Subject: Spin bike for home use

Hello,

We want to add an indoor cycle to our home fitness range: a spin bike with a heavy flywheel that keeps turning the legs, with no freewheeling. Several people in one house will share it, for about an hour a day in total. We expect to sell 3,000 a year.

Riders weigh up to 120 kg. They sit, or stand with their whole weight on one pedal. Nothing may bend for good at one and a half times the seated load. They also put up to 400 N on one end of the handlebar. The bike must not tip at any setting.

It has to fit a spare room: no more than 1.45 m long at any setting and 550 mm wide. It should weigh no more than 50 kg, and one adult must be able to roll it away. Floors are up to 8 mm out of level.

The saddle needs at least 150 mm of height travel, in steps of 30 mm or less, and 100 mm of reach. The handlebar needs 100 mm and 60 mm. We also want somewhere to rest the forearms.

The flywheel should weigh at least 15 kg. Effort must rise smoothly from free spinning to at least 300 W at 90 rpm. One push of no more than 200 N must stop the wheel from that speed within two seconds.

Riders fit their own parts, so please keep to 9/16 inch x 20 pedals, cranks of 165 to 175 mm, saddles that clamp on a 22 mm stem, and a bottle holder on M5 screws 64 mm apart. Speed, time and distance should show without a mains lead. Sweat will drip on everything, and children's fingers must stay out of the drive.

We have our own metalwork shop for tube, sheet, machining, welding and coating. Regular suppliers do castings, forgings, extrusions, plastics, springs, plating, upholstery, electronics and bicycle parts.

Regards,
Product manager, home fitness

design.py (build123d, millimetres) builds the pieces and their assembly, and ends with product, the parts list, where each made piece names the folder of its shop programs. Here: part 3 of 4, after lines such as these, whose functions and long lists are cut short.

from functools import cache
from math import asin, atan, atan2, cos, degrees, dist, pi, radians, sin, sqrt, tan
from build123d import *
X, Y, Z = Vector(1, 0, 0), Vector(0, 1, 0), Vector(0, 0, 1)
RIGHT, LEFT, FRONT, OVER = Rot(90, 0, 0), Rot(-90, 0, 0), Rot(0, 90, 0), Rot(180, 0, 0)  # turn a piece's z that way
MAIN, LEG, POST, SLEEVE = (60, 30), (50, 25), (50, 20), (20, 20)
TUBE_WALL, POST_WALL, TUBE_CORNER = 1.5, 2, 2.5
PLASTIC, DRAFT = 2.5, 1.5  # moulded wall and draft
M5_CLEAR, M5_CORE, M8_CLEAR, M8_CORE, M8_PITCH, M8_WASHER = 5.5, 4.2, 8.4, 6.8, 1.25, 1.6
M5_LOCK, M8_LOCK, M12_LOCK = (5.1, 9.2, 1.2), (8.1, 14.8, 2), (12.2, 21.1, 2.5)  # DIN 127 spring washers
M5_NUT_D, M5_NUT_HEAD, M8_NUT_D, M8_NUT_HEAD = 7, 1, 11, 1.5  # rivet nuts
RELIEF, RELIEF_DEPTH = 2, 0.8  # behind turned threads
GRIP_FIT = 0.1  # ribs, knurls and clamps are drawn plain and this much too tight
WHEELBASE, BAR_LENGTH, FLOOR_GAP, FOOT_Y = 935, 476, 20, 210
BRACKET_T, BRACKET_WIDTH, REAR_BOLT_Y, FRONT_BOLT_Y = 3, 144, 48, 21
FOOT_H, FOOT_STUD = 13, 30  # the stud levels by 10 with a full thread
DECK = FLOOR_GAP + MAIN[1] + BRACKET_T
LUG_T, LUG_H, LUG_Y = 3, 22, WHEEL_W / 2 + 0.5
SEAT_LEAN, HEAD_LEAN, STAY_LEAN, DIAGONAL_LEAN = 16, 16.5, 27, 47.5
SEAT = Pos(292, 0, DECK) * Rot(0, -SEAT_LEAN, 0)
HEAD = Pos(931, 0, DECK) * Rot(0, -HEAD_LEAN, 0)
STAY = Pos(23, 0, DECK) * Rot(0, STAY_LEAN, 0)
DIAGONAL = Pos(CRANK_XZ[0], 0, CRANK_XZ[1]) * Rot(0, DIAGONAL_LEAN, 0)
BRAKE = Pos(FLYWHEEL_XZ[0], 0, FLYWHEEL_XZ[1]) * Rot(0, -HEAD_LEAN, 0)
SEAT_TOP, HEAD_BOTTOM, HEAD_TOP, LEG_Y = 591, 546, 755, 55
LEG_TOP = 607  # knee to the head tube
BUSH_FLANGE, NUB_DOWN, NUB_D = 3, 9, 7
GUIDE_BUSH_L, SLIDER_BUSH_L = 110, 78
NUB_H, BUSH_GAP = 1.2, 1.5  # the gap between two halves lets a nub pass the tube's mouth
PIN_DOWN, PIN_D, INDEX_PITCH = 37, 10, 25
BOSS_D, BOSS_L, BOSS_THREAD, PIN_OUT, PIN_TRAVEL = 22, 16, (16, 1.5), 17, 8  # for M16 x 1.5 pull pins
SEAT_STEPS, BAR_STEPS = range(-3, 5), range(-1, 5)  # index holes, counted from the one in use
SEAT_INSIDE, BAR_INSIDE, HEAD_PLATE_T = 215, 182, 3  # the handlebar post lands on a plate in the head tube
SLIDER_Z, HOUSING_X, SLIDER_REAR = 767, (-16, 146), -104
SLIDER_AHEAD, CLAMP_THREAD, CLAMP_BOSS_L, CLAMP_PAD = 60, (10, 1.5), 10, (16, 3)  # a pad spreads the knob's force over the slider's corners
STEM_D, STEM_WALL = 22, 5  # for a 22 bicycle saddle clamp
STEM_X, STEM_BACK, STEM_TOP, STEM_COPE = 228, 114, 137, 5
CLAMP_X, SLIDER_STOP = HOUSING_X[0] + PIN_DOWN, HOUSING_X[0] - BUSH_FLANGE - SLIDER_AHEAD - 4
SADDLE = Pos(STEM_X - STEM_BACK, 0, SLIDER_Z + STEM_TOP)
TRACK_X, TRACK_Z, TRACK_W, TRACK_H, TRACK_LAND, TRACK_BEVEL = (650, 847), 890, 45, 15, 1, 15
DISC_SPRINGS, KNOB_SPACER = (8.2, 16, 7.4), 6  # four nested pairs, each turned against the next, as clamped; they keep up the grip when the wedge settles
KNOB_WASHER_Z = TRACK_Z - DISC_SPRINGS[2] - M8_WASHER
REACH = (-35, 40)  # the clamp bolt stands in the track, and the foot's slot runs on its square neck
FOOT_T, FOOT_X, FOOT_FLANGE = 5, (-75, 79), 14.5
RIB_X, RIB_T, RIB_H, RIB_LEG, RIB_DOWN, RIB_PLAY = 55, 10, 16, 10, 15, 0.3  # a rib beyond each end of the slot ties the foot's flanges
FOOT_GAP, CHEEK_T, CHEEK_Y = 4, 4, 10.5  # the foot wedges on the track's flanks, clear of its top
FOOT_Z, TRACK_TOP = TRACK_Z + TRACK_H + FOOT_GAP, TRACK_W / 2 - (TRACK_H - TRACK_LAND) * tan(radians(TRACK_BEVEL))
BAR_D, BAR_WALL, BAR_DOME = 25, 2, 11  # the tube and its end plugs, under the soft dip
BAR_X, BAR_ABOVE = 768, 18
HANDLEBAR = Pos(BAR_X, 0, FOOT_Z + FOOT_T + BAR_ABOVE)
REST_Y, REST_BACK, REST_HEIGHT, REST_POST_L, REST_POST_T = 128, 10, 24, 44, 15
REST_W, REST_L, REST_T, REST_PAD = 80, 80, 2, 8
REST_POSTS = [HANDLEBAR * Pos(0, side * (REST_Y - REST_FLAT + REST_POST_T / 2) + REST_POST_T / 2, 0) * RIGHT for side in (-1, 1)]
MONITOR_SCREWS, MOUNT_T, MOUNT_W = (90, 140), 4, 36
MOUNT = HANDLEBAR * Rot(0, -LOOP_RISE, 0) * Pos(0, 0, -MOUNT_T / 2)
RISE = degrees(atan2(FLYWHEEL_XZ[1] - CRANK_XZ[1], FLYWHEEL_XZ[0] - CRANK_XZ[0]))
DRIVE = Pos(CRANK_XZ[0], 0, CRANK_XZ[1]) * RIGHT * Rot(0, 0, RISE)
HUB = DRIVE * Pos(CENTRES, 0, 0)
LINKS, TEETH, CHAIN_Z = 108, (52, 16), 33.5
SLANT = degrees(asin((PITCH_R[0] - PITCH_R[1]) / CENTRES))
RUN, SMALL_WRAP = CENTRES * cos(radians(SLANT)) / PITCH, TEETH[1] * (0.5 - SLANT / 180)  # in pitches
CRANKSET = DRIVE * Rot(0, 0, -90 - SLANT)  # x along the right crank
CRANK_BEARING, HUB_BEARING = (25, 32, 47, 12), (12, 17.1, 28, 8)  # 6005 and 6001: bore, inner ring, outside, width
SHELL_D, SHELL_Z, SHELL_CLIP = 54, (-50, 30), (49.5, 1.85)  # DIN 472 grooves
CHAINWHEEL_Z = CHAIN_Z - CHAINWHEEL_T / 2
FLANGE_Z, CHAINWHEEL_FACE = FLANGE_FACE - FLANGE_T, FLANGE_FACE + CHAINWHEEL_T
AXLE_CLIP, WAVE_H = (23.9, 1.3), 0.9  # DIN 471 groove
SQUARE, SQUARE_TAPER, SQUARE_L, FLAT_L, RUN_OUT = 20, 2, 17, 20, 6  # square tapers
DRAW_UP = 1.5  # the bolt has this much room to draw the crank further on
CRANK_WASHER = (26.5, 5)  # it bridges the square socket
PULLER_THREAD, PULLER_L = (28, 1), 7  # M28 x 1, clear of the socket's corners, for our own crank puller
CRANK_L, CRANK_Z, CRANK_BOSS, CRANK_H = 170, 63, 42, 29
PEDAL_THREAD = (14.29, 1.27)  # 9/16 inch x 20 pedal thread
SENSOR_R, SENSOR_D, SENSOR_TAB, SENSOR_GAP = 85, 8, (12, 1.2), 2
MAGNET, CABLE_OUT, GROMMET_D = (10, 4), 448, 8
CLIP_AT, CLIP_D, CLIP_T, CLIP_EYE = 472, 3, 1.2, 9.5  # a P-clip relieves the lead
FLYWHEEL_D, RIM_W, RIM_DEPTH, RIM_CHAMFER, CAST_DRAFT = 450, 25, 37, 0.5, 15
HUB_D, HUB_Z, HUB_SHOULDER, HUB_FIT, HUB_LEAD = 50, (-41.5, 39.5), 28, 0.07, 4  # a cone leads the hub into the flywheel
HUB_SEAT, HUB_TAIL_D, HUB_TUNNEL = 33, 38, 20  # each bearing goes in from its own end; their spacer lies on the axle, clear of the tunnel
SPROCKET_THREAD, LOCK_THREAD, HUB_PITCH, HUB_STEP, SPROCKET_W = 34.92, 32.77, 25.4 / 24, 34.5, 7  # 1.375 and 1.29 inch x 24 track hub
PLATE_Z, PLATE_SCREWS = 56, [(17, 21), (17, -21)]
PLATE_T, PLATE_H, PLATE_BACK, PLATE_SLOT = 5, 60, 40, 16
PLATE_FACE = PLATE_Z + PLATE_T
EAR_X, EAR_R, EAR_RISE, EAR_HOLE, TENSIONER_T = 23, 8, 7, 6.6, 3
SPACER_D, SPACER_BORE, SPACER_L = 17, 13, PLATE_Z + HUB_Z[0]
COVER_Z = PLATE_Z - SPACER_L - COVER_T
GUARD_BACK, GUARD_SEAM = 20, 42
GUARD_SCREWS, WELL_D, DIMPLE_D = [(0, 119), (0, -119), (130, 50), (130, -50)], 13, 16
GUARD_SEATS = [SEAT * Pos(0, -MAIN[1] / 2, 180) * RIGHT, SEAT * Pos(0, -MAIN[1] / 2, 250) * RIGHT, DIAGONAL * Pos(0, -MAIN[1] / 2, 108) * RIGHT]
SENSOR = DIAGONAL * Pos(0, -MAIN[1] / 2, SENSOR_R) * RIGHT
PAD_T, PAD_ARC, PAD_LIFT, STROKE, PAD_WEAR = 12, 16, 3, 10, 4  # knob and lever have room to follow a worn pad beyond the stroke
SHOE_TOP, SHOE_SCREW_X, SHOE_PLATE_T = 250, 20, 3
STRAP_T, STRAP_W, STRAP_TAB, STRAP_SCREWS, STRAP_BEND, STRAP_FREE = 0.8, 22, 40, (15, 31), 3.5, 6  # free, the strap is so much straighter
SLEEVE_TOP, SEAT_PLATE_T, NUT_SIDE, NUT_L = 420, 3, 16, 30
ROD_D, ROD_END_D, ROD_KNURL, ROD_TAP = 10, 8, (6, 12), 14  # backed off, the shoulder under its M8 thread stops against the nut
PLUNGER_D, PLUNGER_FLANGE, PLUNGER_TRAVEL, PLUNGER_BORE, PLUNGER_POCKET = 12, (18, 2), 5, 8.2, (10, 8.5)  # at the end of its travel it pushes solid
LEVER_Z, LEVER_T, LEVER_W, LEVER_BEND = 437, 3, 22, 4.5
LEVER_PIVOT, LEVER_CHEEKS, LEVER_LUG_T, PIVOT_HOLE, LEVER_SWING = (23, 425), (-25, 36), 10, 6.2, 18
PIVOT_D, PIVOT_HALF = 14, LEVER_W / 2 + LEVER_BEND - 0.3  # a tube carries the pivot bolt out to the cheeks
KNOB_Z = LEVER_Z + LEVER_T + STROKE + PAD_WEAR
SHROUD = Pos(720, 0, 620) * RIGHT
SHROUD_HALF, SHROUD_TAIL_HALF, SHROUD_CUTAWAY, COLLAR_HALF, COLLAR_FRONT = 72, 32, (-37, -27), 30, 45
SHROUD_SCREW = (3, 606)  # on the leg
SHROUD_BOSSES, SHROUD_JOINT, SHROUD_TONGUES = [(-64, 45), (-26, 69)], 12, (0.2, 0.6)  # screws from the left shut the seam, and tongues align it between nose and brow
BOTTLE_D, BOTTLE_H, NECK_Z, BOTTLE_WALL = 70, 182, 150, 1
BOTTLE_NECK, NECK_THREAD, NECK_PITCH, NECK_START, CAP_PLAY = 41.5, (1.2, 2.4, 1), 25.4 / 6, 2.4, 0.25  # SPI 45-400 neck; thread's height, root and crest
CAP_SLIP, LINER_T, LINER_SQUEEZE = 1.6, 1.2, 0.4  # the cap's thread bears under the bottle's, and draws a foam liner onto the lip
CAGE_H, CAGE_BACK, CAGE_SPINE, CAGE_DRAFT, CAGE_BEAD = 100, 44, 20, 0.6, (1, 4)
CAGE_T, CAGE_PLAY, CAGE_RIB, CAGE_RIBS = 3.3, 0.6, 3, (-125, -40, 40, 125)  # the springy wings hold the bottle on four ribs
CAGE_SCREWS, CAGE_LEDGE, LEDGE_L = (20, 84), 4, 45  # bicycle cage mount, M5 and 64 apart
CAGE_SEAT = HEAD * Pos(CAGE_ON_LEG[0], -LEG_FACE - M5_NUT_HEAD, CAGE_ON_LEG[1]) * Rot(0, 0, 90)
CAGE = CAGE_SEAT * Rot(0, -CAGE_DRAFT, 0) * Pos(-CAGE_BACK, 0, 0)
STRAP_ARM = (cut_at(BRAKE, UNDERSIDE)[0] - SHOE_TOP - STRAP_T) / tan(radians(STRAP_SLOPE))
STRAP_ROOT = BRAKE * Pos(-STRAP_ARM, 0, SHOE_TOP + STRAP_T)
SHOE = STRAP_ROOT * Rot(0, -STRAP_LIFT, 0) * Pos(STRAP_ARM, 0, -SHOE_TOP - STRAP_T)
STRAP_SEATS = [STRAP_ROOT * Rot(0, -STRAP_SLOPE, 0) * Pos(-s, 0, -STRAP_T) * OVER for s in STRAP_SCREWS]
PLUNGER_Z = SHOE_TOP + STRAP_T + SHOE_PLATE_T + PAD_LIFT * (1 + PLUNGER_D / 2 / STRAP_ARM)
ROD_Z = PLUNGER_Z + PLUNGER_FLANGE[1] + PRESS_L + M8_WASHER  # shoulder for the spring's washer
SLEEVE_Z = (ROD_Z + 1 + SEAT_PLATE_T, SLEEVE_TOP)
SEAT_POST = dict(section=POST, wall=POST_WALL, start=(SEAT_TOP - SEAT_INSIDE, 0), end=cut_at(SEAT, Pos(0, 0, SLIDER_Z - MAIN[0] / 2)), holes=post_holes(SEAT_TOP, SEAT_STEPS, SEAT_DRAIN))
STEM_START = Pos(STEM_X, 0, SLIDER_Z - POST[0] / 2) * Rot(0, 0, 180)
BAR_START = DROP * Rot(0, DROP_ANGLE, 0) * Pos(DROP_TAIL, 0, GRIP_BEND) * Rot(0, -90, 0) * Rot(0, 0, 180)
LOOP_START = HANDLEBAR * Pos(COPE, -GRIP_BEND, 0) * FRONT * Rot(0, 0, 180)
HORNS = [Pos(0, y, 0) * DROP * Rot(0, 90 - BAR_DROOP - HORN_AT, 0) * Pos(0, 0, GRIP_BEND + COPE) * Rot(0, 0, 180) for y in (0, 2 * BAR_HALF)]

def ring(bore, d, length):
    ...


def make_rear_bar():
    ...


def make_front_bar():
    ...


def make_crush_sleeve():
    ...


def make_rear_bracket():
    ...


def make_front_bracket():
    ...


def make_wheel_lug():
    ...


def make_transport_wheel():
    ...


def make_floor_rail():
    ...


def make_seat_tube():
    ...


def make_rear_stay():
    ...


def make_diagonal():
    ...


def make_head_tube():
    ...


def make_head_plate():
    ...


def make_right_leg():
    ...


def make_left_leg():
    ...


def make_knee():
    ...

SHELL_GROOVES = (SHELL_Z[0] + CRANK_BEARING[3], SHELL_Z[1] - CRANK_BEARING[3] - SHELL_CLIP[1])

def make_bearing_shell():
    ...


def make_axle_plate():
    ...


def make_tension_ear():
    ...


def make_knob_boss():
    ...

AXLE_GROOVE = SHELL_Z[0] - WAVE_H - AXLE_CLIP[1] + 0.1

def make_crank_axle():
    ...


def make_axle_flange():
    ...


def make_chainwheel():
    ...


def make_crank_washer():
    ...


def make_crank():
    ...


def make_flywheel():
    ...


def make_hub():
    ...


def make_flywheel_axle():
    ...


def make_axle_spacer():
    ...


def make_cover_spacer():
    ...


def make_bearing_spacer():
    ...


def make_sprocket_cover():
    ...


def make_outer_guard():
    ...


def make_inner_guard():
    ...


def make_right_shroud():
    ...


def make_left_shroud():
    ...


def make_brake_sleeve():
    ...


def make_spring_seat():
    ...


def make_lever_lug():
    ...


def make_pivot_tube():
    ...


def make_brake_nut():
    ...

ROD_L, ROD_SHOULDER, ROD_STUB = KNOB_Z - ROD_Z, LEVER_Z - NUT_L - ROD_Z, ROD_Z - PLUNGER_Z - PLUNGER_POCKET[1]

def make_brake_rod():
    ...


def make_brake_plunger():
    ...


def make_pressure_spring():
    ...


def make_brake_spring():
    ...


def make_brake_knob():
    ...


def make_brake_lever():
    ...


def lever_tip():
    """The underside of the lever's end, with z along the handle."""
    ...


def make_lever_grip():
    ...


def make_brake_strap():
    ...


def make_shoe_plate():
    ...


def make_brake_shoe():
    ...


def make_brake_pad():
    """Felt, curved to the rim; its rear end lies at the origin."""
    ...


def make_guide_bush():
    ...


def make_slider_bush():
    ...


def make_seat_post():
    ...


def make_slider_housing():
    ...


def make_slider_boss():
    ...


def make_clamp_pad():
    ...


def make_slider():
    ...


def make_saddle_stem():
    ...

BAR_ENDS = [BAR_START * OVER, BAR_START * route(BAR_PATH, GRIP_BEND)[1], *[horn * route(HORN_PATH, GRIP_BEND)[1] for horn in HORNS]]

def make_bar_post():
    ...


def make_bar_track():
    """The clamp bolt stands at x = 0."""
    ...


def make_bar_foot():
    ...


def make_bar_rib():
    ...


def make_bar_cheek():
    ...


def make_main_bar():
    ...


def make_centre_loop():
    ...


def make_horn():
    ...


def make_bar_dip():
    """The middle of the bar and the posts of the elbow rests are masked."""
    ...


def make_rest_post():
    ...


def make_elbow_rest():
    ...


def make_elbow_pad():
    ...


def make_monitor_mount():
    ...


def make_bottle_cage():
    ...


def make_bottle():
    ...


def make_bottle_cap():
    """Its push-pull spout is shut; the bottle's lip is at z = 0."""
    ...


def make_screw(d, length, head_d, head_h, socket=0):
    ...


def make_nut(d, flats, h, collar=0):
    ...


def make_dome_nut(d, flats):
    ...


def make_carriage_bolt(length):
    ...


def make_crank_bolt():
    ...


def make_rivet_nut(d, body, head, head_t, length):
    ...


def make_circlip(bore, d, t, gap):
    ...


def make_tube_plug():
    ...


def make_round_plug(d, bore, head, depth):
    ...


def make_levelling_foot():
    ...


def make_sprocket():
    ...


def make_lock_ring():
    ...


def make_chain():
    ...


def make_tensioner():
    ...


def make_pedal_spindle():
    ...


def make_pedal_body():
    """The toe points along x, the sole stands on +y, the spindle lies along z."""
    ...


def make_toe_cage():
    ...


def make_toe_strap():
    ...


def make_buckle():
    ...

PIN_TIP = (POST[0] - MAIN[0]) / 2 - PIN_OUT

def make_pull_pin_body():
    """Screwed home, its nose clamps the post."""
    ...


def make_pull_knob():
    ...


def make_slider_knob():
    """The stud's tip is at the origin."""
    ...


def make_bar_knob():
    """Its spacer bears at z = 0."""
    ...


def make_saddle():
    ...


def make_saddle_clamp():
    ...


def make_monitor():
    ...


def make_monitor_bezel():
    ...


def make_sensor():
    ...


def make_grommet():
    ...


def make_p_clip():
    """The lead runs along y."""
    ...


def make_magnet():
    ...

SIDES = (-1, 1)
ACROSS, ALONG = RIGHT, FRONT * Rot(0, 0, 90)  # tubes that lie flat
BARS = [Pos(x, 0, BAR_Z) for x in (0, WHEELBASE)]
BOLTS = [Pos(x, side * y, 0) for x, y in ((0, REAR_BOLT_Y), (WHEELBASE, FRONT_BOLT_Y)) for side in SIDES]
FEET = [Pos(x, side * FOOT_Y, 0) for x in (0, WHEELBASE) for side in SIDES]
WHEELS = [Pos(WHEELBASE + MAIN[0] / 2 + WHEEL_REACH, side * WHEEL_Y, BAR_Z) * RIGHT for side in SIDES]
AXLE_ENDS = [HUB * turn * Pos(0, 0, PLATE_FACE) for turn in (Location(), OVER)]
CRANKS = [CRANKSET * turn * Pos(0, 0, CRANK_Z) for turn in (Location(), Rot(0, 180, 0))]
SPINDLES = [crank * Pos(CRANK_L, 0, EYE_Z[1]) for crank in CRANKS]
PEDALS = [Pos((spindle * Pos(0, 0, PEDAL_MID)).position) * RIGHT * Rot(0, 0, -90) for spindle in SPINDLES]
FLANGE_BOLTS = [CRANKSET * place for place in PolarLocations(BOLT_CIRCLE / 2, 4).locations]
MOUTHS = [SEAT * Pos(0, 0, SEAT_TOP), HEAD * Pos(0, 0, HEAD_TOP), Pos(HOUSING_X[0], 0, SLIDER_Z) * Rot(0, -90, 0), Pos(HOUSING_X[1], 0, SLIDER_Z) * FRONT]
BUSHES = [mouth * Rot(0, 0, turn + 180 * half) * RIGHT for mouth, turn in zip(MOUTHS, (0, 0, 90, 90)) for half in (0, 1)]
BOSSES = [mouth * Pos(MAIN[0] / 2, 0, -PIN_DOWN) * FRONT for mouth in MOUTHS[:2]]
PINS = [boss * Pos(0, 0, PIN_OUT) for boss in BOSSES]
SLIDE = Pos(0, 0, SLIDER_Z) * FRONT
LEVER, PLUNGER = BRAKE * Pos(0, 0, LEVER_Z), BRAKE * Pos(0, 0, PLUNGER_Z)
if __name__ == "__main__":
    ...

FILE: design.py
    PIVOT = BRAKE * Pos(LEVER_PIVOT[0], 0, LEVER_PIVOT[1]) * RIGHT
    RESTS = [HANDLEBAR * Pos(-REST_BACK, side * REST_Y, REST_HEIGHT) for side in SIDES]
    CAGE_NUTS = [CAGE_SEAT * Pos(M5_NUT_HEAD, 0, z) * Rot(0, -90, 0) for z in CAGE_SCREWS]
    BOTTLE = CAGE * Pos(0, 0, CAGE_LEDGE)
    GROMMET, CLIP = [DIAGONAL * Pos(0, MAIN[1] / 2, z) * LEFT for z in (CABLE_OUT, CLIP_AT)]
    COVER = HUB * Rot(0, 0, HEAD_LEAN - RISE) * Pos(0, 0, COVER_Z)

    CLAMP = Pos(CLAMP_X, 0, SLIDER_Z - POST[0] / 2) * OVER

    rear_bar, front_bar, plug, foot, foot_nut = make_rear_bar(), make_front_bar(), make_tube_plug(), make_levelling_foot(), make_rivet_nut(8, M8_NUT_D, 16, M8_NUT_HEAD, 13)
    lug, wheel, knee, plate, ear, boss = make_wheel_lug(), make_transport_wheel(), make_knee(), make_axle_plate(), make_tension_ear(), make_knob_boss()
    bush, slider_bush, crank, spacer, cheek, horn = make_guide_bush(), make_slider_bush(), make_crank(), make_axle_spacer(), make_bar_cheek(), make_horn()
    rest_post, rest, cushion, spindle = make_rest_post(), make_elbow_rest(), make_elbow_pad(), make_pedal_spindle()
    pedal, toe_cage, toe_strap, buckle = make_pedal_body(), make_toe_cage(), make_toe_strap(), make_buckle()

    crank_rings = ring(*CRANK_BEARING[:2], CRANK_BEARING[3]), ring(CRANK_BEARING[1] + 0.6, *CRANK_BEARING[2:])
    hub_rings = ring(*HUB_BEARING[:2], HUB_BEARING[3]), ring(HUB_BEARING[1] + 0.6, *HUB_BEARING[2:])
    crank_seats = [DRIVE * Pos(0, 0, z) for z in (SHELL_Z[1] - CRANK_BEARING[3], SHELL_Z[0])]
    hub_seats = [HUB * Pos(0, 0, z) for z in (HUB_SEAT - HUB_BEARING[3], HUB_Z[0])]
    short_screw, shoe_screw, long_screw = [make_screw(4.2, length, 8, 3.5) for length in (9.5, 13, 16)]
    guard_screw, monitor_screw, m5_screw = [make_screw(5, length, 9.5, 2.75, 3) for length in (8, 12, 16)]
    dome_nut, m6_nut, m5_nut, washer = make_dome_nut(8, 13), make_nut(6, 10, 5.2, 1.8), make_rivet_nut(5, M5_NUT_D, 10, M5_NUT_HEAD, 10), ring(M8_CLEAR, 16, M8_WASHER)

    assembly = Compound(children=[
        Pos(0, 0, DECK - MAIN[1] / 2) * ALONG * make_floor_rail(),  # Floor rail-1
        SEAT * make_seat_tube(),  # Seat tube-1
        STAY * make_rear_stay(),  # Rear stay-1
        DIAGONAL * make_diagonal(),  # Diagonal-1
        HEAD * make_head_tube(),  # Head tube-1
        HEAD * Pos(0, 0, HEAD_BOTTOM - HEAD_PLATE_T) * make_head_plate(),  # Head plate-1
        HEAD * Pos(0, -LEG_Y, 0) * make_right_leg(),  # Right leg-1
        HEAD * Pos(0, LEG_Y, 0) * make_left_leg(),  # Left leg-1
        *[HEAD * Pos(0, 0, LEG_TOP) * Rot(0, 0, turn) * RIGHT * knee for turn in (0, 180)],  # Knee
        Pos(0, 0, DECK - BRACKET_T) * make_rear_bracket(),  # Rear bracket-1
        Pos(WHEELBASE, 0, DECK - BRACKET_T) * Rot(0, 0, 180) * make_front_bracket(),  # Front bracket-1
        DRIVE * make_bearing_shell(),  # Bearing shell-1
        *[HUB * Pos(0, 0, z) * plate for z in (PLATE_Z, -PLATE_FACE)],  # Axle plate
        *[end * Pos(EAR_X + PLATE_T, 0, EAR_RISE) * Rot(0, -90, 0) * ear for end in AXLE_ENDS],  # Tension ear
        *[place * boss for place in BOSSES],  # Knob boss
        BARS[0] * ACROSS * Rot(0, 180, 0) * rear_bar,  # Rear bar-1
        BARS[1] * ACROSS * Rot(0, 180, 0) * front_bar,  # Front bar-1
        *[place * Pos(0, 0, FLOOR_GAP + TUBE_WALL) * make_crush_sleeve() for place in BOLTS],  # Crush sleeve
        *[place * Pos(0, 0, z) * lug for place in WHEELS for z in (LUG_Y, -LUG_Y - LUG_T)],  # Wheel lug
        *[place * wheel for place in WHEELS],  # Transport wheel
        *[place * Pos(0, 0, -LUG_Y - LUG_T) * OVER * make_screw(8, 40, 14, 4.4, 5) for place in WHEELS],  # Wheel bolt
        *[place * Pos(0, 0, LUG_Y + LUG_T) * make_nut(8, 13, 6.8, 2.4) for place in WHEELS],  # Wheel nut
        *[bar * turn * Pos(0, 0, BAR_LENGTH / 2) * plug for bar in BARS for turn in (RIGHT, LEFT)],  # Tube plug
        *[place * Pos(0, 0, FLOOR_GAP) * OVER * foot_nut for place in FEET],  # Foot nut
        *[place * foot for place in FEET],  # Levelling foot
        *[place * Pos(0, 0, FLOOR_GAP - M8_NUT_HEAD) * OVER * make_nut(8, 13, 4) for place in FEET],  # Thin nut
        *[place * Pos(0, 0, FLOOR_GAP) * OVER * make_carriage_bolt(45) for place in BOLTS],  # Carriage bolt
        *[place * Pos(0, 0, DECK) * washer for place in BOLTS],  # Washer
        *[place * Pos(0, 0, DECK + M8_WASHER) * ring(*M8_LOCK) for place in BOLTS],  # Base spring washer
        *[place * Pos(0, 0, DECK + M8_WASHER + M8_LOCK[2]) * dome_nut for place in BOLTS],  # Dome nut
        *[DRIVE * Pos(0, 0, z) * make_circlip(41, SHELL_CLIP[0], 1.75, 7) for z in (SHELL_GROOVES[0], SHELL_GROOVES[1] + 0.1)],  # Shell circlip
        *[place * crank_rings[0] for place in crank_seats],  # Crank bearing inner
        *[place * crank_rings[1] for place in crank_seats],  # Crank bearing outer
        CRANKSET * make_crank_axle(),  # Crank axle-1
        CRANKSET * Pos(0, 0, FLANGE_Z) * make_axle_flange(),  # Axle flange-1
        CRANKSET * Pos(0, 0, CHAINWHEEL_Z) * make_chainwheel(),  # Chainwheel-1
        *[place * Pos(0, 0, CHAINWHEEL_FACE) * make_screw(8, 12, 14, 4.4, 5) for place in FLANGE_BOLTS],  # Chainwheel screw
        CRANKSET * Pos(0, -SENSOR_R, CHAINWHEEL_Z) * OVER * make_magnet(),  # Magnet-1
        CRANKSET * Pos(0, 0, SHELL_Z[0] - WAVE_H) * ring(25.3, 32, WAVE_H),  # Wave washer-1
        CRANKSET * Pos(0, 0, AXLE_GROOVE) * make_circlip(AXLE_CLIP[0], 30, 1.2, 3.6),  # Axle circlip-1
        CRANKS[0] * crank,  # Right crank-1
        CRANKS[1] * crank,  # Left crank-1
        *[place * Pos(0, 0, SQUARE_L + DRAW_UP) * make_crank_washer() for place in CRANKS],  # Crank washer
        *[place * Pos(0, 0, SQUARE_L + DRAW_UP + CRANK_WASHER[1]) * make_crank_bolt() for place in CRANKS],  # Crank bolt
        *[place * Pos(0, 0, CRANK_H) * make_round_plug(32.5, PULLER_THREAD[0], 2, 5) for place in CRANKS],  # Crank cap
        SPINDLES[0] * spindle,  # Right spindle-1
        SPINDLES[1] * spindle,  # Left spindle-1
        *[place * pedal for place in PEDALS],  # Pedal
        *[place * toe_cage for place in PEDALS],  # Toe cage
        *[place * toe_strap for place in PEDALS],  # Toe strap
        *[place * Pos(-17.5, 27, 0) * turn * Pos(0, 0, 47) * buckle for place, turn in zip(PEDALS, (Location(), OVER))],  # Buckle
        HUB * make_flywheel(),  # Flywheel-1
        HUB * make_hub(),  # Hub-1
        HUB * Rot(0, 0, 90 - SLANT + RUN % 1 * 360 / TEETH[1]) * make_sprocket(),  # Sprocket-1
        HUB * Pos(0, 0, HUB_SHOULDER + SPROCKET_W) * make_lock_ring(),  # Lock ring-1
        *[place * hub_rings[0] for place in hub_seats],  # Hub bearing inner
        *[place * hub_rings[1] for place in hub_seats],  # Hub bearing outer
        HUB * Pos(0, 0, HUB_Z[0] + HUB_BEARING[3]) * make_bearing_spacer(),  # Bearing spacer-1
        HUB * Pos(0, 0, HUB_SEAT) * make_cover_spacer(),  # Cover spacer-1
        *[HUB * turn * Pos(0, 0, PLATE_Z - SPACER_L) * spacer for turn in (Location(), OVER)],  # Axle spacer
        COVER * make_sprocket_cover(),  # Sprocket cover-1
        HUB * make_flywheel_axle(),  # Flywheel axle-1
        *[end * make_tensioner() for end in AXLE_ENDS],  # Tensioner
        *[end * Pos(EAR_X + PLATE_T, 0, EAR_RISE) * FRONT * m6_nut for end in AXLE_ENDS],  # Lock nut
        *[end * Pos(0, 0, TENSIONER_T) * ring(*M12_LOCK) for end in AXLE_ENDS],  # Axle washer
        *[end * Pos(0, 0, TENSIONER_T + M12_LOCK[2]) * make_dome_nut(12, 18) for end in AXLE_ENDS],  # Axle nut
        DRIVE * Pos(0, 0, CHAIN_Z) * make_chain(),  # Chain-1
        DRIVE * make_inner_guard(),  # Inner guard-1
        DRIVE * make_outer_guard(),  # Outer guard-1
        *[seat * Pos(0, 0, PLASTIC) * short_screw for seat in GUARD_SEATS],  # Short screw
        SENSOR * Pos(SENSOR_TAB[0], 0, SENSOR_TAB[1]) * short_screw,  # Short screw-4
        CLIP * Pos(CLIP_EYE, 0, 2 * CLIP_T) * short_screw,  # Short screw-5
        *[DRIVE * Pos(*point, GUARD_SEAM - PLASTIC) * OVER * long_screw for point in GUARD_SCREWS],  # Long screw
        *[HEAD * Pos(SHROUD_SCREW[0], 0, SHROUD_SCREW[1]) * turn * Pos(0, 0, SHROUD_HALF) * long_screw for turn in (RIGHT, LEFT)],  # Long screw
        *[SHROUD * Pos(*point, SHROUD_JOINT - PLASTIC) * OVER * long_screw for point in SHROUD_BOSSES],  # Long screw
        *[HUB * Pos(*point, PLATE_FACE + PLASTIC) * guard_screw for point in PLATE_SCREWS],  # Guard screw
        *[place * Pos(0, 0, M5_NUT_HEAD + CAGE_T) * m5_screw for place in CAGE_NUTS],  # Button screw
        *[seat * Pos(0, 0, M5_LOCK[2]) * m5_screw for seat in STRAP_SEATS],  # Button screw
        *[MOUNT * Pos(x, 0, 0) * OVER * monitor_screw for x in MONITOR_SCREWS],  # Monitor screw
        SENSOR * make_sensor(),  # Sensor-1
        GROMMET * make_grommet(),  # Grommet-1
        CLIP * make_p_clip(),  # P-clip-1
        SHROUD * make_right_shroud(),  # Right shroud-1
        SHROUD * make_left_shroud(),  # Left shroud-1
        BRAKE * make_brake_sleeve(),  # Brake sleeve-1
        BRAKE * Pos(0, 0, SLEEVE_Z[0] - SEAT_PLATE_T) * make_spring_seat(),  # Spring seat-1
        BRAKE * RIGHT * Pos(0, 0, -LEVER_LUG_T / 2) * make_lever_lug(),  # Lever lug-1
        PIVOT * Pos(0, 0, -PIVOT_HALF) * make_pivot_tube(),  # Pivot tube-1
        BRAKE * Pos(0, 0, SLEEVE_Z[0]) * make_brake_spring(),  # Brake spring-1
        LEVER * make_brake_nut(),  # Brake nut-1
        BRAKE * Pos(0, 0, ROD_Z) * make_brake_rod(),  # Brake rod-1
        BRAKE * Pos(0, 0, ROD_Z) * OVER * washer,  # Washer-5
        BRAKE * Pos(0, 0, PLUNGER_Z + PLUNGER_FLANGE[1]) * make_pressure_spring(),  # Pressure spring-1
        PLUNGER * make_brake_plunger(),  # Brake plunger-1
        BRAKE * Pos(0, 0, ROD_Z - ROD_STUB) * OVER * monitor_screw,  # Plunger screw-1
        BRAKE * Pos(0, 0, KNOB_Z) * make_brake_knob(),  # Brake knob-1
        LEVER * make_brake_lever(),  # Brake lever-1
        LEVER * lever_tip() * make_lever_grip(),  # Lever grip-1
        PIVOT * Pos(0, 0, LEVER_W / 2 + LEVER_BEND + LEVER_T) * make_screw(6, 45, 10.5, 3.3, 4),  # Pivot bolt-1
        PIVOT * OVER * Pos(0, 0, LEVER_W / 2 + LEVER_BEND + LEVER_T + 0.3) * m6_nut,  # Lock nut-3
        *[seat * ring(*M5_LOCK) for seat in STRAP_SEATS],  # Strap spring washer
        SHOE * Pos(0, 0, SHOE_TOP + STRAP_T) * make_shoe_plate(),  # Shoe plate-1
        *[SHOE * Pos(side * SHOE_SCREW_X, 0, SHOE_TOP + STRAP_T + SHOE_PLATE_T) * shoe_screw for side in SIDES],  # Shoe screw
        SHOE * Pos(0, 0, SHOE_TOP) * make_brake_strap(),  # Brake strap-1
        SHOE * make_brake_shoe(),  # Brake shoe-1
        SHOE * Rot(0, -PAD_ARC / 2, 0) * Pos(0, 0, FLYWHEEL_D / 2) * make_brake_pad(),  # Brake pad-1
        *[place * bush for place in BUSHES[:4]],  # Guide bush
        *[place * slider_bush for place in BUSHES[4:]],  # Slider bush
        *[place * make_pull_pin_body() for place in PINS],  # Pull pin body
        *[place * make_pull_knob() for place in PINS],  # Pull knob
        SEAT * make_seat_post(),  # Seat post-1
        SLIDE * make_slider_housing(),  # Slider housing-1
        Pos(CLAMP_X, 0, SLIDER_Z - MAIN[0] / 2) * OVER * make_slider_boss(),  # Slider boss-1
        CLAMP * make_clamp_pad(),  # Clamp pad-1
        CLAMP * Pos(0, 0, CLAMP_PAD[1]) * make_slider_knob(),  # Slider knob-1
        SLIDE * make_slider(),  # Slider-1
        Pos(SLIDER_STOP, POST[1] / 2, SLIDER_Z) * LEFT * short_screw,  # Short screw-6
        STEM_START * make_saddle_stem(),  # Saddle stem-1

        SADDLE * make_saddle_clamp(),  # Saddle clamp-1
        SADDLE * make_saddle(),  # Saddle-1
        HEAD * make_bar_post(),  # Bar post-1
        Pos(BAR_X, 0, TRACK_Z) * make_bar_track(),  # Bar track-1
        Pos(BAR_X, 0, FOOT_Z) * make_bar_foot(),  # Bar foot-1
        Pos(BAR_X, 0, FOOT_Z + FOOT_T) * make_carriage_bolt(50),  # Bar bolt-1

        *[HANDLEBAR * RIGHT * Pos(0, 0, z) * cheek for z in (CHEEK_Y, -CHEEK_Y - CHEEK_T)],  # Bar cheek
        *[Pos(BAR_X + x, 0, FOOT_Z) * ALONG * make_bar_rib() for x in (-RIB_X - RIB_T, RIB_X)],  # Bar rib
        BAR_START * make_main_bar(),  # Main bar-1
        LOOP_START * make_centre_loop(),  # Centre loop-1
        *[place * horn for place in HORNS],  # Horn
        *[place * make_round_plug(BAR_D, BAR_D - 2 * BAR_WALL + GRIP_FIT, BAR_DOME, 14) for place in BAR_ENDS],  # Bar plug
        Location() * make_bar_dip(),  # Bar dip-1
        *[place * rest_post for place in REST_POSTS],  # Rest post
        *[place * rest for place in RESTS],  # Elbow rest
        *[place * Pos(0, 0, REST_T) * cushion for place in RESTS],  # Elbow pad
        MOUNT * make_monitor_mount(),  # Monitor mount-1
        MOUNT * Pos(0, 0, MOUNT_T) * make_monitor(),  # Monitor-1
        MOUNT * Pos(0, 0, MOUNT_T) * make_monitor_bezel(),  # Monitor bezel-1
        Pos(BAR_X, 0, TRACK_Z) * OVER * ring(*DISC_SPRINGS),  # Disc springs-1
        Pos(BAR_X, 0, KNOB_WASHER_Z) * washer,  # Washer-6
        Pos(BAR_X, 0, KNOB_WASHER_Z) * OVER * ring(M8_CLEAR, 13, KNOB_SPACER),  # Knob spacer-1
        Pos(BAR_X, 0, KNOB_WASHER_Z) * OVER * make_bar_knob(),  # Bar knob-1
        *[place * m5_nut for place in CAGE_NUTS],  # Rivet nut
        *[seat * Pos(0, 0, -STRAP_T - M5_NUT_HEAD) * m5_nut for seat in STRAP_SEATS],  # Rivet nut
        CAGE * make_bottle_cage(),  # Bottle cage-1
        BOTTLE * make_bottle(),  # Bottle-1
        BOTTLE * Pos(0, 0, BOTTLE_H) * make_bottle_cap(),  # Bottle cap-1
        BOTTLE * Pos(0, 0, BOTTLE_H - LINER_SQUEEZE) * ring(BOTTLE_NECK - 8, BOTTLE_NECK + 2, LINER_T),  # Cap liner-1
    ])

    def made(material, finish, *names, **words):
        return {name: {"folder": name.lower().replace(" ", "_"), "material": material, "finish": finish, **words} for name in names}

    def bought(what, finish, material, grams, **words):
        return {"bought": what, "finish": finish, "material": material, "grams": grams, **words}

    def thread(male, d, pitch, z0, z1, **words):
        return {"male": male, "d": d, "pitch": pitch, "from": [0, 0, z0], "to": [0, 0, z1], **words}

    def copies(name, *numbers):
        return [f"{name}-{n}" for n in numbers]

    def first(*names):
        return [f"{name}-1" for name in names]

    def joined(how, copy, *others):
        return [[copy, other, how] for other in others]

    def put(names, way=None, travel=60, **words):
        return {"put": [names] if isinstance(names, str) else names, **({"from": way, "travel": travel} if way else {}), **words}

    def group(name, *steps):
        return {"group": name, "steps": list(steps)}

    def joint(name, kind, on, place, **words):
        return {"name": name, "type": kind, "on": on, "moves": name, "at": place.position, "axis": up(place), **words}

    def up(place):
        return Plane(place).z_dir

    def ahead(place):
        return Plane(place).x_dir

    def hooked(name, places):
        return [put(f"{name}-{n}", path=[-up(place) * (NUB_H + 0.1), Plane(place).y_dir * (GUIDE_BUSH_L + 10)]) for n, place in enumerate(places, 1)]

    def lead(body, place, way):
        return [body, place.position, way]

    STEEL, BLACK, DARK, ZINC = "mild steel S235", "#1c1c1e paint", "#2a2a2c plastic", "zinc steel"
    PEDAL_SET, SADDLE_SET = "pedal 9/16 x 20 with toe cage and strap", "exercise bicycle saddle with rails and 22 clamp"
    CAP_SET = "push-pull sports cap with sealing liner and a deep skirt, for a 45-400 neck"
    PULL_PIN, COMPUTER = "clamping pull pin for fitness frames M16x1.5 x 22, pin 10, travel 8, knob 54", "exercise monitor 3 V, 2 AAA cells, pulse input, M5 brass inserts"

    # The sensor's two-core lead, with its connector and coiled stretch; the coil gives the handlebar its travel
    MONITOR_LEAD = [lead("bar reach", MOUNT * Pos(45, MOUNT_W / 2 + 8, MOUNT_T), -up(MOUNT)), lead("bar reach", Pos(812, 33, TRACK_Z), (0.5, 0, -1))]
    CONNECTOR = [lead("bar reach", Pos(x, 26, z), (0.4, 0, -1)) for x, z in ((833, 860), (839, 845))]
    COIL = [lead("frame", Pos(829, 26, 811), (-0.5, 0, -1)), lead("frame", Pos(785, 34, 779), (-1, 0.2, -0.2))]
    FRAME_LEAD = [lead("frame", place, way) for place, way in (
        (HEAD * Pos(8, 37, HEAD_TOP - 6), -ahead(HEAD)), (HEAD * Pos(-15, 18.5, HEAD_TOP - 18), -up(HEAD)), (HEAD * Pos(-15, 18.5, HEAD_TOP - 55), -up(HEAD)),
        *[(CLIP * Pos(0, y, CLIP_D / 2 + CLIP_T), -up(DIAGONAL)) for y in (-6, 6)], (GROMMET * Pos(0, -6, 7), -up(DIAGONAL)), (GROMMET, -Y),
        (DIAGONAL * Pos(0, 0, CABLE_OUT - 20), -up(DIAGONAL)),
        (DIAGONAL * Pos(0, 6, SENSOR_R + 20), -up(DIAGONAL)), (SENSOR * Pos(0, 0, -12), -Y))]
    SEAT_DOWN = SEAT_POST["end"][0] - SEAT_TOP - BUSH_FLANGE - (MAIN[0] / 2 + 1) * tan(radians(SEAT_LEAN))
    BAR_DOWN = HEAD_TOP - HEAD_BOTTOM - BAR_INSIDE
    SLIDER_BACK = STEM_X - STEM_D / 2 - HOUSING_X[1] - BUSH_FLANGE

    product = {
        "name": "Indoor cycle",
        "yearly": 3000,
        "pieces": {
            **made(STEEL, BLACK, "Floor rail", "Seat tube", "Rear stay", "Diagonal", "Head tube", "Head plate", "Right leg", "Left leg", "Knee", "Rear bracket", "Front bracket", "Bearing shell",
                   "Axle plate", "Tension ear", "Knob boss", "Rear bar", "Front bar", "Crush sleeve", "Wheel lug", "Brake sleeve", "Spring seat", "Lever lug", "Pivot tube", "Axle flange"),
            **made(STEEL, "blackened steel", "Chainwheel", "Sprocket cover"),
            **made(STEEL, "#2a2a2c paint", "Bar cheek", "Bar rib", "Centre loop", "Horn", "Rest post"),
            **made("structural steel S355", "#2a2a2c paint", "Bar foot", "Main bar", "Elbow rest", "Monitor mount"),
            **made(STEEL, "chrome", "Seat post", "Slider housing", "Slider boss", "Slider", "Bar post"),
            **made("structural steel S355", "chrome", "Saddle stem", "Bar track"),
            **made(STEEL, ZINC, "Axle spacer", "Cover spacer", "Bearing spacer", "Shoe plate", "Clamp pad"),
            **made("steel C45", ZINC, "Brake lever"),
            **made("steel C45", BLACK, "Right crank", "Left crank"),
            **made("steel C45", "blackened steel", "Flywheel axle", "Crank washer"),
            **made("alloy steel 42CrMo4", BLACK, "Crank axle"),
            **made("cast iron", "chrome", "Flywheel", inside=BLACK),
            **made("free-cutting steel 11SMnPb30", "blackened steel", "Hub"),
            **made("free-cutting steel 11SMnPb30", ZINC, "Brake rod", threads=[thread(True, ROD_END_D, M8_PITCH, ROD_SHOULDER + RELIEF, ROD_L)]),
            **made("free-cutting steel 11SMnPb30", ZINC, "Brake plunger"),
            **made("free-cutting steel 11SMnPb30", ZINC, "Brake nut", threads=[thread(False, ROD_END_D, M8_PITCH, -NUT_L, 0)]),
            **made("spring steel", "blackened steel", "Brake strap", "Brake spring", "Pressure spring"),
            **made("PP", "#3a3b3f plastic", "Outer guard", "Inner guard", "Right shroud", "Left shroud"),
            **made("PA6", DARK, "Transport wheel", "Brake knob", "Brake shoe"),
            **made("PP", DARK, "Guide bush", "Slider bush", "Bottle cage"),
            **made("HDPE", DARK, "Bottle"),
            **made("rubber", "#e8483c rubber", "Lever grip"),
            **made("felt", "light grey felt", "Brake pad"),
            **made("foam", "black foam", "Elbow pad"),
            **{name: {"bought": size, "finish": ZINC} for name, size in {
                "Wheel bolt": "ISO7380 M8x40", "Wheel nut": "ISO7040 M8", "Washer": "ISO7089 M8", "Dome nut": "DIN1587 M8", "Thin nut": "ISO4035 M8", "Chainwheel screw": "ISO7380 M8x12",
                "Magnet": "MAGNET 10x4", "Lock nut": "ISO7040 M6", "Axle nut": "DIN1587 M12", "Pivot bolt": "ISO7380 M6x45", "Short screw": "TAPPING 4.2x9.5", "Shoe screw": "TAPPING 4.2x13",
                "Long screw": "TAPPING 4.2x16", "Guard screw": "ISO7380 M5x8", "Monitor screw": "ISO7380 M5x12", "Button screw": "ISO7380 M5x16",
                "Plunger screw": "ISO7380 M5x12", "Crank bolt": "ISO4017 M8x25"}.items()},
            "Strap spring washer": bought("spring lock washer M5, DIN 127 B, 5.1 x 9.2 x 1.2", ZINC, ZINC, 0.4),
            "Base spring washer": bought("spring lock washer M8, DIN 127 B, 8.1 x 14.8 x 2", ZINC, ZINC, 1.6),
            "Axle washer": bought("spring lock washer M12, DIN 127 B, 12.2 x 21.1 x 2.5", ZINC, ZINC, 4),
            "Crank bearing inner": {"bought": "BEARING 6005"}, "Crank bearing outer": {"bought": "BEARING 6005"},
            "Hub bearing inner": {"bought": "BEARING 6001"}, "Hub bearing outer": {"bought": "BEARING 6001"},
            "Tube plug": bought("tube end plug for tube 60 x 30 x 1-2.5", DARK, "polyethylene", 11),
            "Bar plug": bought("domed steel tube end plug for tube dia. 25 x 2", "steel", "steel", 12),
            "Bar dip": bought("soft PVC dip on a primer, 2 to 2.5 thick, applied and cured by a dip coater", "#2a2a2c rubber", "rubbery PVC plastisol, 60 Shore A", 460),
            "Crank cap": bought("crank dust cap M28x1, moulded to order", DARK, "nylon", 2.5, threads=[thread(True, *PULLER_THREAD, -5, 0)]),
            "Grommet": bought("rubber grommet for an 8 mm hole, 8 x 5, 1.5 mm panel", "black rubber", "rubber", 0.5),
            "P-clip": bought("nylon P-clip 3 mm, 10 wide, M4, black", DARK, "nylon", 0.5),
            "Bottle cap": bought(CAP_SET, DARK, "PP", 12), "Cap liner": bought(CAP_SET, "white foam", "polyethylene foam", 0.2),
            "Knob spacer": bought("round spacer M8 x 6, bore 8.4, outside 13, steel", ZINC, ZINC, 4),
            "Disc springs": bought("8 disc springs 16 x 8.2 x 0.9, DIN 2093, in four opposed pairs", "blackened steel", "spring steel", 8),
            "Foot nut": bought("steel rivet nut M8, as set", ZINC, ZINC, 7, threads=[thread(False, 8, M8_PITCH, -5, -13)]),
            "Rivet nut": bought("steel rivet nut M5, as set", ZINC, ZINC, 2, threads=[thread(False, 5, 0.8, -4.5, -10)]),
            "Bar bolt": bought("carriage bolt M8 x 50, DIN 603, class 4.6, zinc plated", ZINC, ZINC, 23, threads=[thread(True, 8, M8_PITCH, -28, -50)]),
            "Levelling foot": bought("rubber machine foot 38, stud M8 x 30, 120 kg", "black rubber", "rubber on a steel stud", 25, threads=[thread(True, 8, M8_PITCH, FOOT_H, FOOT_H + FOOT_STUD)]),
            "Carriage bolt": bought("carriage bolt M8 x 45, DIN 603, class 4.6, zinc plated", ZINC, ZINC, 21, threads=[thread(True, 8, M8_PITCH, -23, -45)]),
            "Shell circlip": bought("circlip DIN 472 for a 47 bore", "blackened steel", "spring steel", 6.1),
            "Axle circlip": bought("circlip DIN 471 for a 25 shaft", "blackened steel", "spring steel", 1.9),
            "Wave washer": bought("wave spring washer 25 x 32 x 0.3, for 25 mm shaft, 40 N", "bright steel", "spring steel", 0.7, flexible=True),
            "Chain": bought("roller chain 1/2 x 1/8 inch, 108 pitches", "grey steel", "steel", 400),
            "Sprocket": bought("fixed track sprocket, 16 teeth, 1/8 inch, thread 1.375 x 24", "steel", "hardened steel", 65, threads=[thread(False, SPROCKET_THREAD, HUB_PITCH, HUB_SHOULDER, HUB_SHOULDER + SPROCKET_W)]),
            "Lock ring": bought("track lock ring 1.29 x 24 left-hand", "steel", "steel", 20, threads=[thread(False, LOCK_THREAD, HUB_PITCH, 0, 4.5, left=True)]),
            "Tensioner": bought("bicycle chain adjuster, eye 12, M6", ZINC, ZINC, 18, threads=[{"male": True, "d": 6, "pitch": 1, "from": [19, 0, EAR_RISE], "to": [36, 0, EAR_RISE]}]),
            "Right spindle": bought(PEDAL_SET, "blackened steel", "steel", 95, threads=[thread(True, *PEDAL_THREAD, -13, 0)]),
            "Left spindle": bought(PEDAL_SET, "blackened steel", "steel", 95, threads=[thread(True, *PEDAL_THREAD, -13, 0, left=True)]),
            "Pedal": bought(PEDAL_SET, "aluminium", "aluminium", 170), "Toe cage": bought(PEDAL_SET, DARK, "nylon", 35),
            "Toe strap": bought(PEDAL_SET, "black fabric", "nylon", 12), "Buckle": bought(PEDAL_SET, "chrome", "steel", 10),
            "Pull pin body": bought(PULL_PIN, "blackened steel", "steel", 30, threads=[thread(True, *BOSS_THREAD, PIN_TIP, 0)]),
            "Pull knob": bought(PULL_PIN, DARK, "steel pin with a pa6 knob", 55),
            "Slider knob": bought("fluted knob 52, M10x20 stud", DARK, "steel stud with a pa6 knob", 50, threads=[thread(True, *CLAMP_THREAD, 0, 20)]),
            "Bar knob": bought("round knob 60 with a steel hub, tapped M8", "#d01830 plastic", "steel hub in a pa6 knob", 95, threads=[thread(False, 8, M8_PITCH, KNOB_SPACER, KNOB_SPACER + 16)]),
            "Saddle": bought(SADDLE_SET, "#2c2c2e plastic", "vinyl over foam on a shell, steel rails", 520), "Saddle clamp": bought(SADDLE_SET, BLACK, "steel", 140),
            "Monitor": bought(COMPUTER, DARK, "ABS", 90, threads=[{"male": False, "d": 5, "pitch": 0.8, "from": [x, 0, 0], "to": [x, 0, 9]} for x in MONITOR_SCREWS]),
            "Monitor bezel": bought(COMPUTER, "chrome", "ABS", 40),
            "Sensor": bought("magnetic reed speed sensor, barrel 8 with a screw tab and two-core lead", DARK, "nylon", 4),
        },
        "bodies": {
            "frame": first("Floor rail"),
            "crank": [*first("Crank axle", "Axle flange", "Chainwheel", "Magnet", "Wave washer", "Axle circlip", "Right crank", "Left crank", "Right spindle", "Left spindle"),
                      *[f"{name}-{n}" for name in ("Crank bearing inner", "Crank washer", "Crank bolt", "Crank cap") for n in (1, 2)], *copies("Chainwheel screw", 1, 2, 3, 4)],
            **{f"{side} pedal": [f"{name}-{n}" for name in ("Pedal", "Toe cage", "Toe strap", "Buckle")] for n, side in ((1, "right"), (2, "left"))},
            "flywheel": [*first("Flywheel", "Hub", "Sprocket", "Lock ring"), *copies("Hub bearing outer", 1, 2)],
            "right wheel": ["Transport wheel-1"], "left wheel": ["Transport wheel-2"],
            **{f"foot {n}": [f"Levelling foot-{n}"] for n in (1, 2, 3, 4)},
            "lever": first("Brake lever", "Lever grip"),
            "brake nut": first("Brake nut"),
            "resistance": [*first("Brake rod", "Brake knob", "Plunger screw"), "Washer-5"],
            "plunger": first("Brake plunger"),
            "shoe": [*first("Brake strap", "Brake shoe", "Shoe plate", "Brake pad"), *copies("Shoe screw", 1, 2)],
            "seat lock": ["Pull pin body-1"], "seat pin": ["Pull knob-1"], "bar lock": ["Pull pin body-2"], "bar pin": ["Pull knob-2"],
            "seat height": [*first("Seat post", "Slider housing", "Slider boss", "Clamp pad"), *copies("Slider bush", 1, 2, 3, 4)],
            "seat clamp": first("Slider knob"),
            "seat reach": [*first("Slider", "Saddle stem", "Saddle clamp", "Saddle"), "Short screw-6"],
            "bar height": first("Bar post", "Bar track", "Bar bolt"),
            "bar reach": [*first("Bar foot", "Bar dip", "Main bar", "Centre loop", "Monitor mount", "Monitor", "Monitor bezel"), *copies("Bar plug", 1, 2, 3, 4), *copies("Monitor screw", 1, 2),
                          *[f"{name}-{n}" for name in ("Bar cheek", "Bar rib", "Horn", "Rest post", "Elbow rest", "Elbow pad") for n in (1, 2)]],
            "bottle": first("Bottle"), "cap": first("Bottle cap", "Cap liner"),
            "bar clamp": ["Bar knob-1", "Knob spacer-1", "Washer-6", "Disc springs-1"],
        },
        "joins": [  # all welds are MIG; the crush sleeves are dressed flush
            *joined("weld", "Floor rail-1", *first("Rear bracket", "Front bracket", "Seat tube", "Rear stay")),
            *joined("weld", "Rear stay-1", *first("Rear bracket", "Seat tube")),
            *joined("weld", "Diagonal-1", *first("Seat tube", "Head tube", "Bearing shell", "Brake sleeve")),
            *joined("weld", "Brake sleeve-1", *first("Spring seat", "Lever lug")),
            *joined("weld", "Lever lug-1", *first("Head tube", "Pivot tube")),
            *joined("weld", "Head tube-1", "Knee-1", "Knee-2", "Head plate-1", "Knob boss-2"),
            *joined("weld", "Right leg-1", *first("Knee", "Front bracket", "Axle plate")),
            *joined("weld", "Left leg-1", "Knee-2", "Front bracket-1", "Axle plate-2"),
            *joined("weld", "Seat tube-1", "Knob boss-1"),
            *joined("weld", "Front bar-1", *copies("Wheel lug", 1, 2, 3, 4)),
            *joined("weld", "Crank axle-1", "Axle flange-1"),
            *joined("weld", "Slider housing-1", *first("Seat post", "Slider boss")),
            *joined("weld", "Slider-1", "Saddle stem-1"),
            *joined("weld", "Bar post-1", "Bar track-1"),
            *joined("weld", "Bar foot-1", *copies("Bar cheek", 1, 2)),
            *[weld for rib in copies("Bar rib", 1, 2) for weld in joined("weld", rib, "Bar foot-1", *copies("Bar cheek", 1, 2))],
            *joined("weld", "Main bar-1", *first("Centre loop", "Monitor mount"), *[f"{name}-{n}" for name in ("Bar cheek", "Horn", "Rest post") for n in (1, 2)]),
            *[[f"{a}-{n}", f"{b}-{n}", how] for n in (1, 2) for a, b, how in (("Axle plate", "Tension ear", "weld"), ("Rest post", "Elbow rest", "weld"), ("Elbow rest", "Elbow pad", "glue"))],
            *[[f"{bar}-1", f"{name}-{n}", how] for bar, numbers in (("Rear bar", (1, 2)), ("Front bar", (3, 4))) for n in numbers for name, how in (("Crush sleeve", "weld"), ("Tube plug", "press"), ("Foot nut", "crimp"))],
            *[[tube, f"Bar plug-{n}", "press"] for n, tube in enumerate(("Main bar-1", "Main bar-1", "Horn-1", "Horn-2"), 1)],
            *joined("crimp", "Right leg-1", *copies("Rivet nut", 1, 2)), *joined("crimp", "Diagonal-1", *copies("Rivet nut", 3, 4)),  # rivet nuts are upset behind the wall
            *joined("press", "Bearing shell-1", *copies("Crank bearing outer", 1, 2)), *joined("press", "Crank axle-1", *copies("Crank bearing inner", 1, 2)),
            *joined("press", "Hub-1", "Flywheel-1", *copies("Hub bearing outer", 1, 2)),
            *joined("glue", "Crank axle-1", *copies("Crank bolt", 1, 2)), *joined("glue", "Axle flange-1", *copies("Chainwheel screw", 1, 2, 3, 4)), ["Brake rod-1", "Plunger screw-1", "glue"],  # thread-locking compound
            ["Chainwheel-1", "Magnet-1", "glue"], ["Main bar-1", "Bar dip-1", "glue"],
            ["Brake rod-1", "Brake knob-1", "press"], ["Brake lever-1", "Lever grip-1", "press"], ["Brake shoe-1", "Brake pad-1", "glue"],
            *joined("snap", "Bearing shell-1", *copies("Shell circlip", 1, 2)), ["Crank axle-1", "Axle circlip-1", "snap"],
            ["Saddle stem-1", "Saddle clamp-1", "clamp"],
        ],
        "joints": [
            joint("crank", "hinge", "frame", DRIVE * OVER),
            joint("flywheel", "hinge", "frame", HUB * OVER),

            joint("right pedal", "hinge", "crank", PEDALS[0], holds_by="hand"),  # the pedals swing freely, and it is the foot that holds them
            joint("left pedal", "hinge", "crank", PEDALS[1], holds_by="hand"),
            joint("right wheel", "hinge", "frame", WHEELS[0]),
            joint("left wheel", "hinge", "frame", WHEELS[1]),
            # The thin nut that locks a foot is slackened first
            *[joint(f"foot {n}", "screw", "frame", place, pitch=M8_PITCH, range=[-23 * 360, 0], comes_out=True) for n, place in enumerate(FEET, 1)],
            joint("lever", "hinge", "frame", PIVOT, range=[0, LEVER_SWING]),

            joint("brake nut", "slide", "frame", LEVER * OVER, range=[0, STROKE]),
            joint("resistance", "screw", "brake nut", LEVER * OVER, pitch=M8_PITCH, range=[0, 360 * STROKE / M8_PITCH], holds_by=first("Brake rod", "Brake nut")),
            joint("plunger", "slide", "resistance", PLUNGER, range=[0, PLUNGER_TRAVEL]),
            joint("shoe", "hinge", "frame", STRAP_ROOT * LEFT, range=[0, degrees((STROKE - PLUNGER_TRAVEL) / STRAP_ARM)], flexes="Brake strap-1"),
            joint("seat lock", "screw", "frame", PINS[0], pitch=BOSS_THREAD[1], range=[0, 14 * 360], comes_out=True),
            joint("bar lock", "screw", "frame", PINS[1], pitch=BOSS_THREAD[1], range=[0, 14 * 360], comes_out=True),
            joint("seat pin", "slide", "seat lock", PINS[0], range=[0, PIN_TRAVEL]),
            joint("bar pin", "slide", "bar lock", PINS[1], range=[0, PIN_TRAVEL]),
            # The height ranges end at the last index hole, where the engraved line appears; beyond it a post can be pulled out
            joint("seat height", "slide", "frame", MOUTHS[0], range=[-SEAT_DOWN, SEAT_STEPS[-1] * INDEX_PITCH], comes_out=True, after={"seat lock": 360, "seat pin": PIN_TRAVEL}, holds_by=["Pull knob-1", "Seat post-1"]),
            joint("bar height", "slide", "frame", MOUTHS[1], range=[-BAR_DOWN, BAR_STEPS[-1] * INDEX_PITCH], comes_out=True, after={"bar lock": 360, "bar pin": PIN_TRAVEL}, holds_by=["Pull knob-2", "Bar post-1"]),
            joint("seat clamp", "screw", "seat height", Pos(CLAMP_X, 0, SLIDER_Z), pitch=CLAMP_THREAD[1], range=[-8 * 360, 0], comes_out=True),
            joint("seat reach", "slide", "seat height", MOUTHS[3], range=[-SLIDER_BACK, SLIDER_AHEAD], after={"seat clamp": -360}, holds_by=first("Clamp pad", "Slider")),
            joint("bar reach", "slide", "bar height", Pos(BAR_X, 0, FOOT_Z) * FRONT, range=REACH, after={"bar clamp": -360}, holds_by=first("Bar foot", "Bar track")),
            joint("bar clamp", "screw", "bar height", Pos(BAR_X, 0, TRACK_Z), pitch=M8_PITCH, range=[-9 * 360, 0], comes_out=True),
            joint("bottle", "slide", "frame", BOTTLE, range=[0, CAGE_H], loose=True),
            joint("cap", "screw", "bottle", BOTTLE, pitch=NECK_PITCH, range=[0, 2 * 360], comes_out=True),
        ],
        "stops": [
            {"joint": "lever", "at": 0, "between": first("Brake lever", "Lever lug")},
            {"joint": "resistance", "at": 0, "between": first("Brake rod", "Brake nut")},
            {"joint": "plunger", "at": 0, "between": first("Brake plunger", "Plunger screw")},
            {"joint": "plunger", "at": PLUNGER_TRAVEL, "between": ["Brake plunger-1", "Washer-5"]},
            {"joint": "seat height", "at": -SEAT_DOWN, "between": first("Slider housing", "Guide bush")},
            {"joint": "seat reach", "at": -SLIDER_BACK, "between": ["Saddle stem-1", "Slider bush-4"]},
            {"joint": "seat reach", "at": SLIDER_AHEAD, "between": ["Short screw-6", "Slider bush-2"]},
            {"joint": "bar height", "at": -BAR_DOWN, "between": first("Bar post", "Head plate")},
            {"joint": "bar reach", "at": REACH[0], "between": first("Bar bolt", "Bar foot")},
            {"joint": "bar reach", "at": REACH[1], "between": first("Bar bolt", "Bar foot")},
        ],
        "couples": [{"follows": "flywheel", "drive": "crank", "ratio": TEETH[0] / TEETH[1], "between": first("Sprocket", "Chainwheel"), "belt": "Chain-1"}],
        "followers": [{"joint": "brake nut", "between": first("Brake nut", "Brake lever"), "toward": -1}, {"joint": "shoe", "between": first("Shoe plate", "Brake plunger"), "toward": -1},
                      {"joint": "plunger", "between": first("Brake plunger", "Shoe plate"), "toward": -1}],
        "springs": [{"copy": "Brake spring-1", "from": ["frame", (BRAKE * Pos(0, 0, SLEEVE_Z[0])).position], "to": ["brake nut", (LEVER * Pos(0, 0, -NUT_L)).position]},
                    {"copy": "Pressure spring-1", "from": ["plunger", (PLUNGER * Pos(0, 0, PLUNGER_FLANGE[1])).position], "to": ["resistance", (BRAKE * Pos(0, 0, ROD_Z - M8_WASHER)).position]}],
        "cables": [
            *[{"d": 1.2, "finish": "black rubber", "through": [[body, at + (0.5 * core, 0.4 * core, 0), way] for body, at, way in MONITOR_LEAD + CONNECTOR + COIL + FRAME_LEAD]} for core in SIDES],
            {"d": 7, "finish": DARK, "through": CONNECTOR},
            {"d": 7, "finish": "black rubber", "through": COIL},
        ],
        "order": [
            put("Floor rail-1"), put("Seat tube-1", Z), put("Rear bracket-1", -X), put("Front bracket-1", X), put("Rear stay-1", -X), put("Knob boss-1", ahead(SEAT)),
            group("lug", put("Lever lug-1"), put("Pivot tube-1", -Y)),
            group("diagonal", put("Diagonal-1"), put("Bearing shell-1", -Y, 80), put("Brake sleeve-1", up(BRAKE), 120), put("Spring seat-1", -up(BRAKE)), put("@lug", ahead(BRAKE))),
            put("@diagonal", up(DIAGONAL)), put("Head tube-1", ahead(HEAD)), put("Head plate-1", -up(HEAD)), put("Knob boss-2", ahead(HEAD)),
            *[step for n, leg, way in ((1, "Right leg-1", -Y), (2, "Left leg-1", Y)) for step in (
                put(f"Knee-{n}", way), group(f"fork {n}", put(leg), put(f"Axle plate-{n}", -X), put(f"Tension ear-{n}", way)), put(f"@fork {n}", way))],
            put(copies("Rivet nut", 1, 2), -Y), put(copies("Rivet nut", 3, 4), ahead(DIAGONAL)),
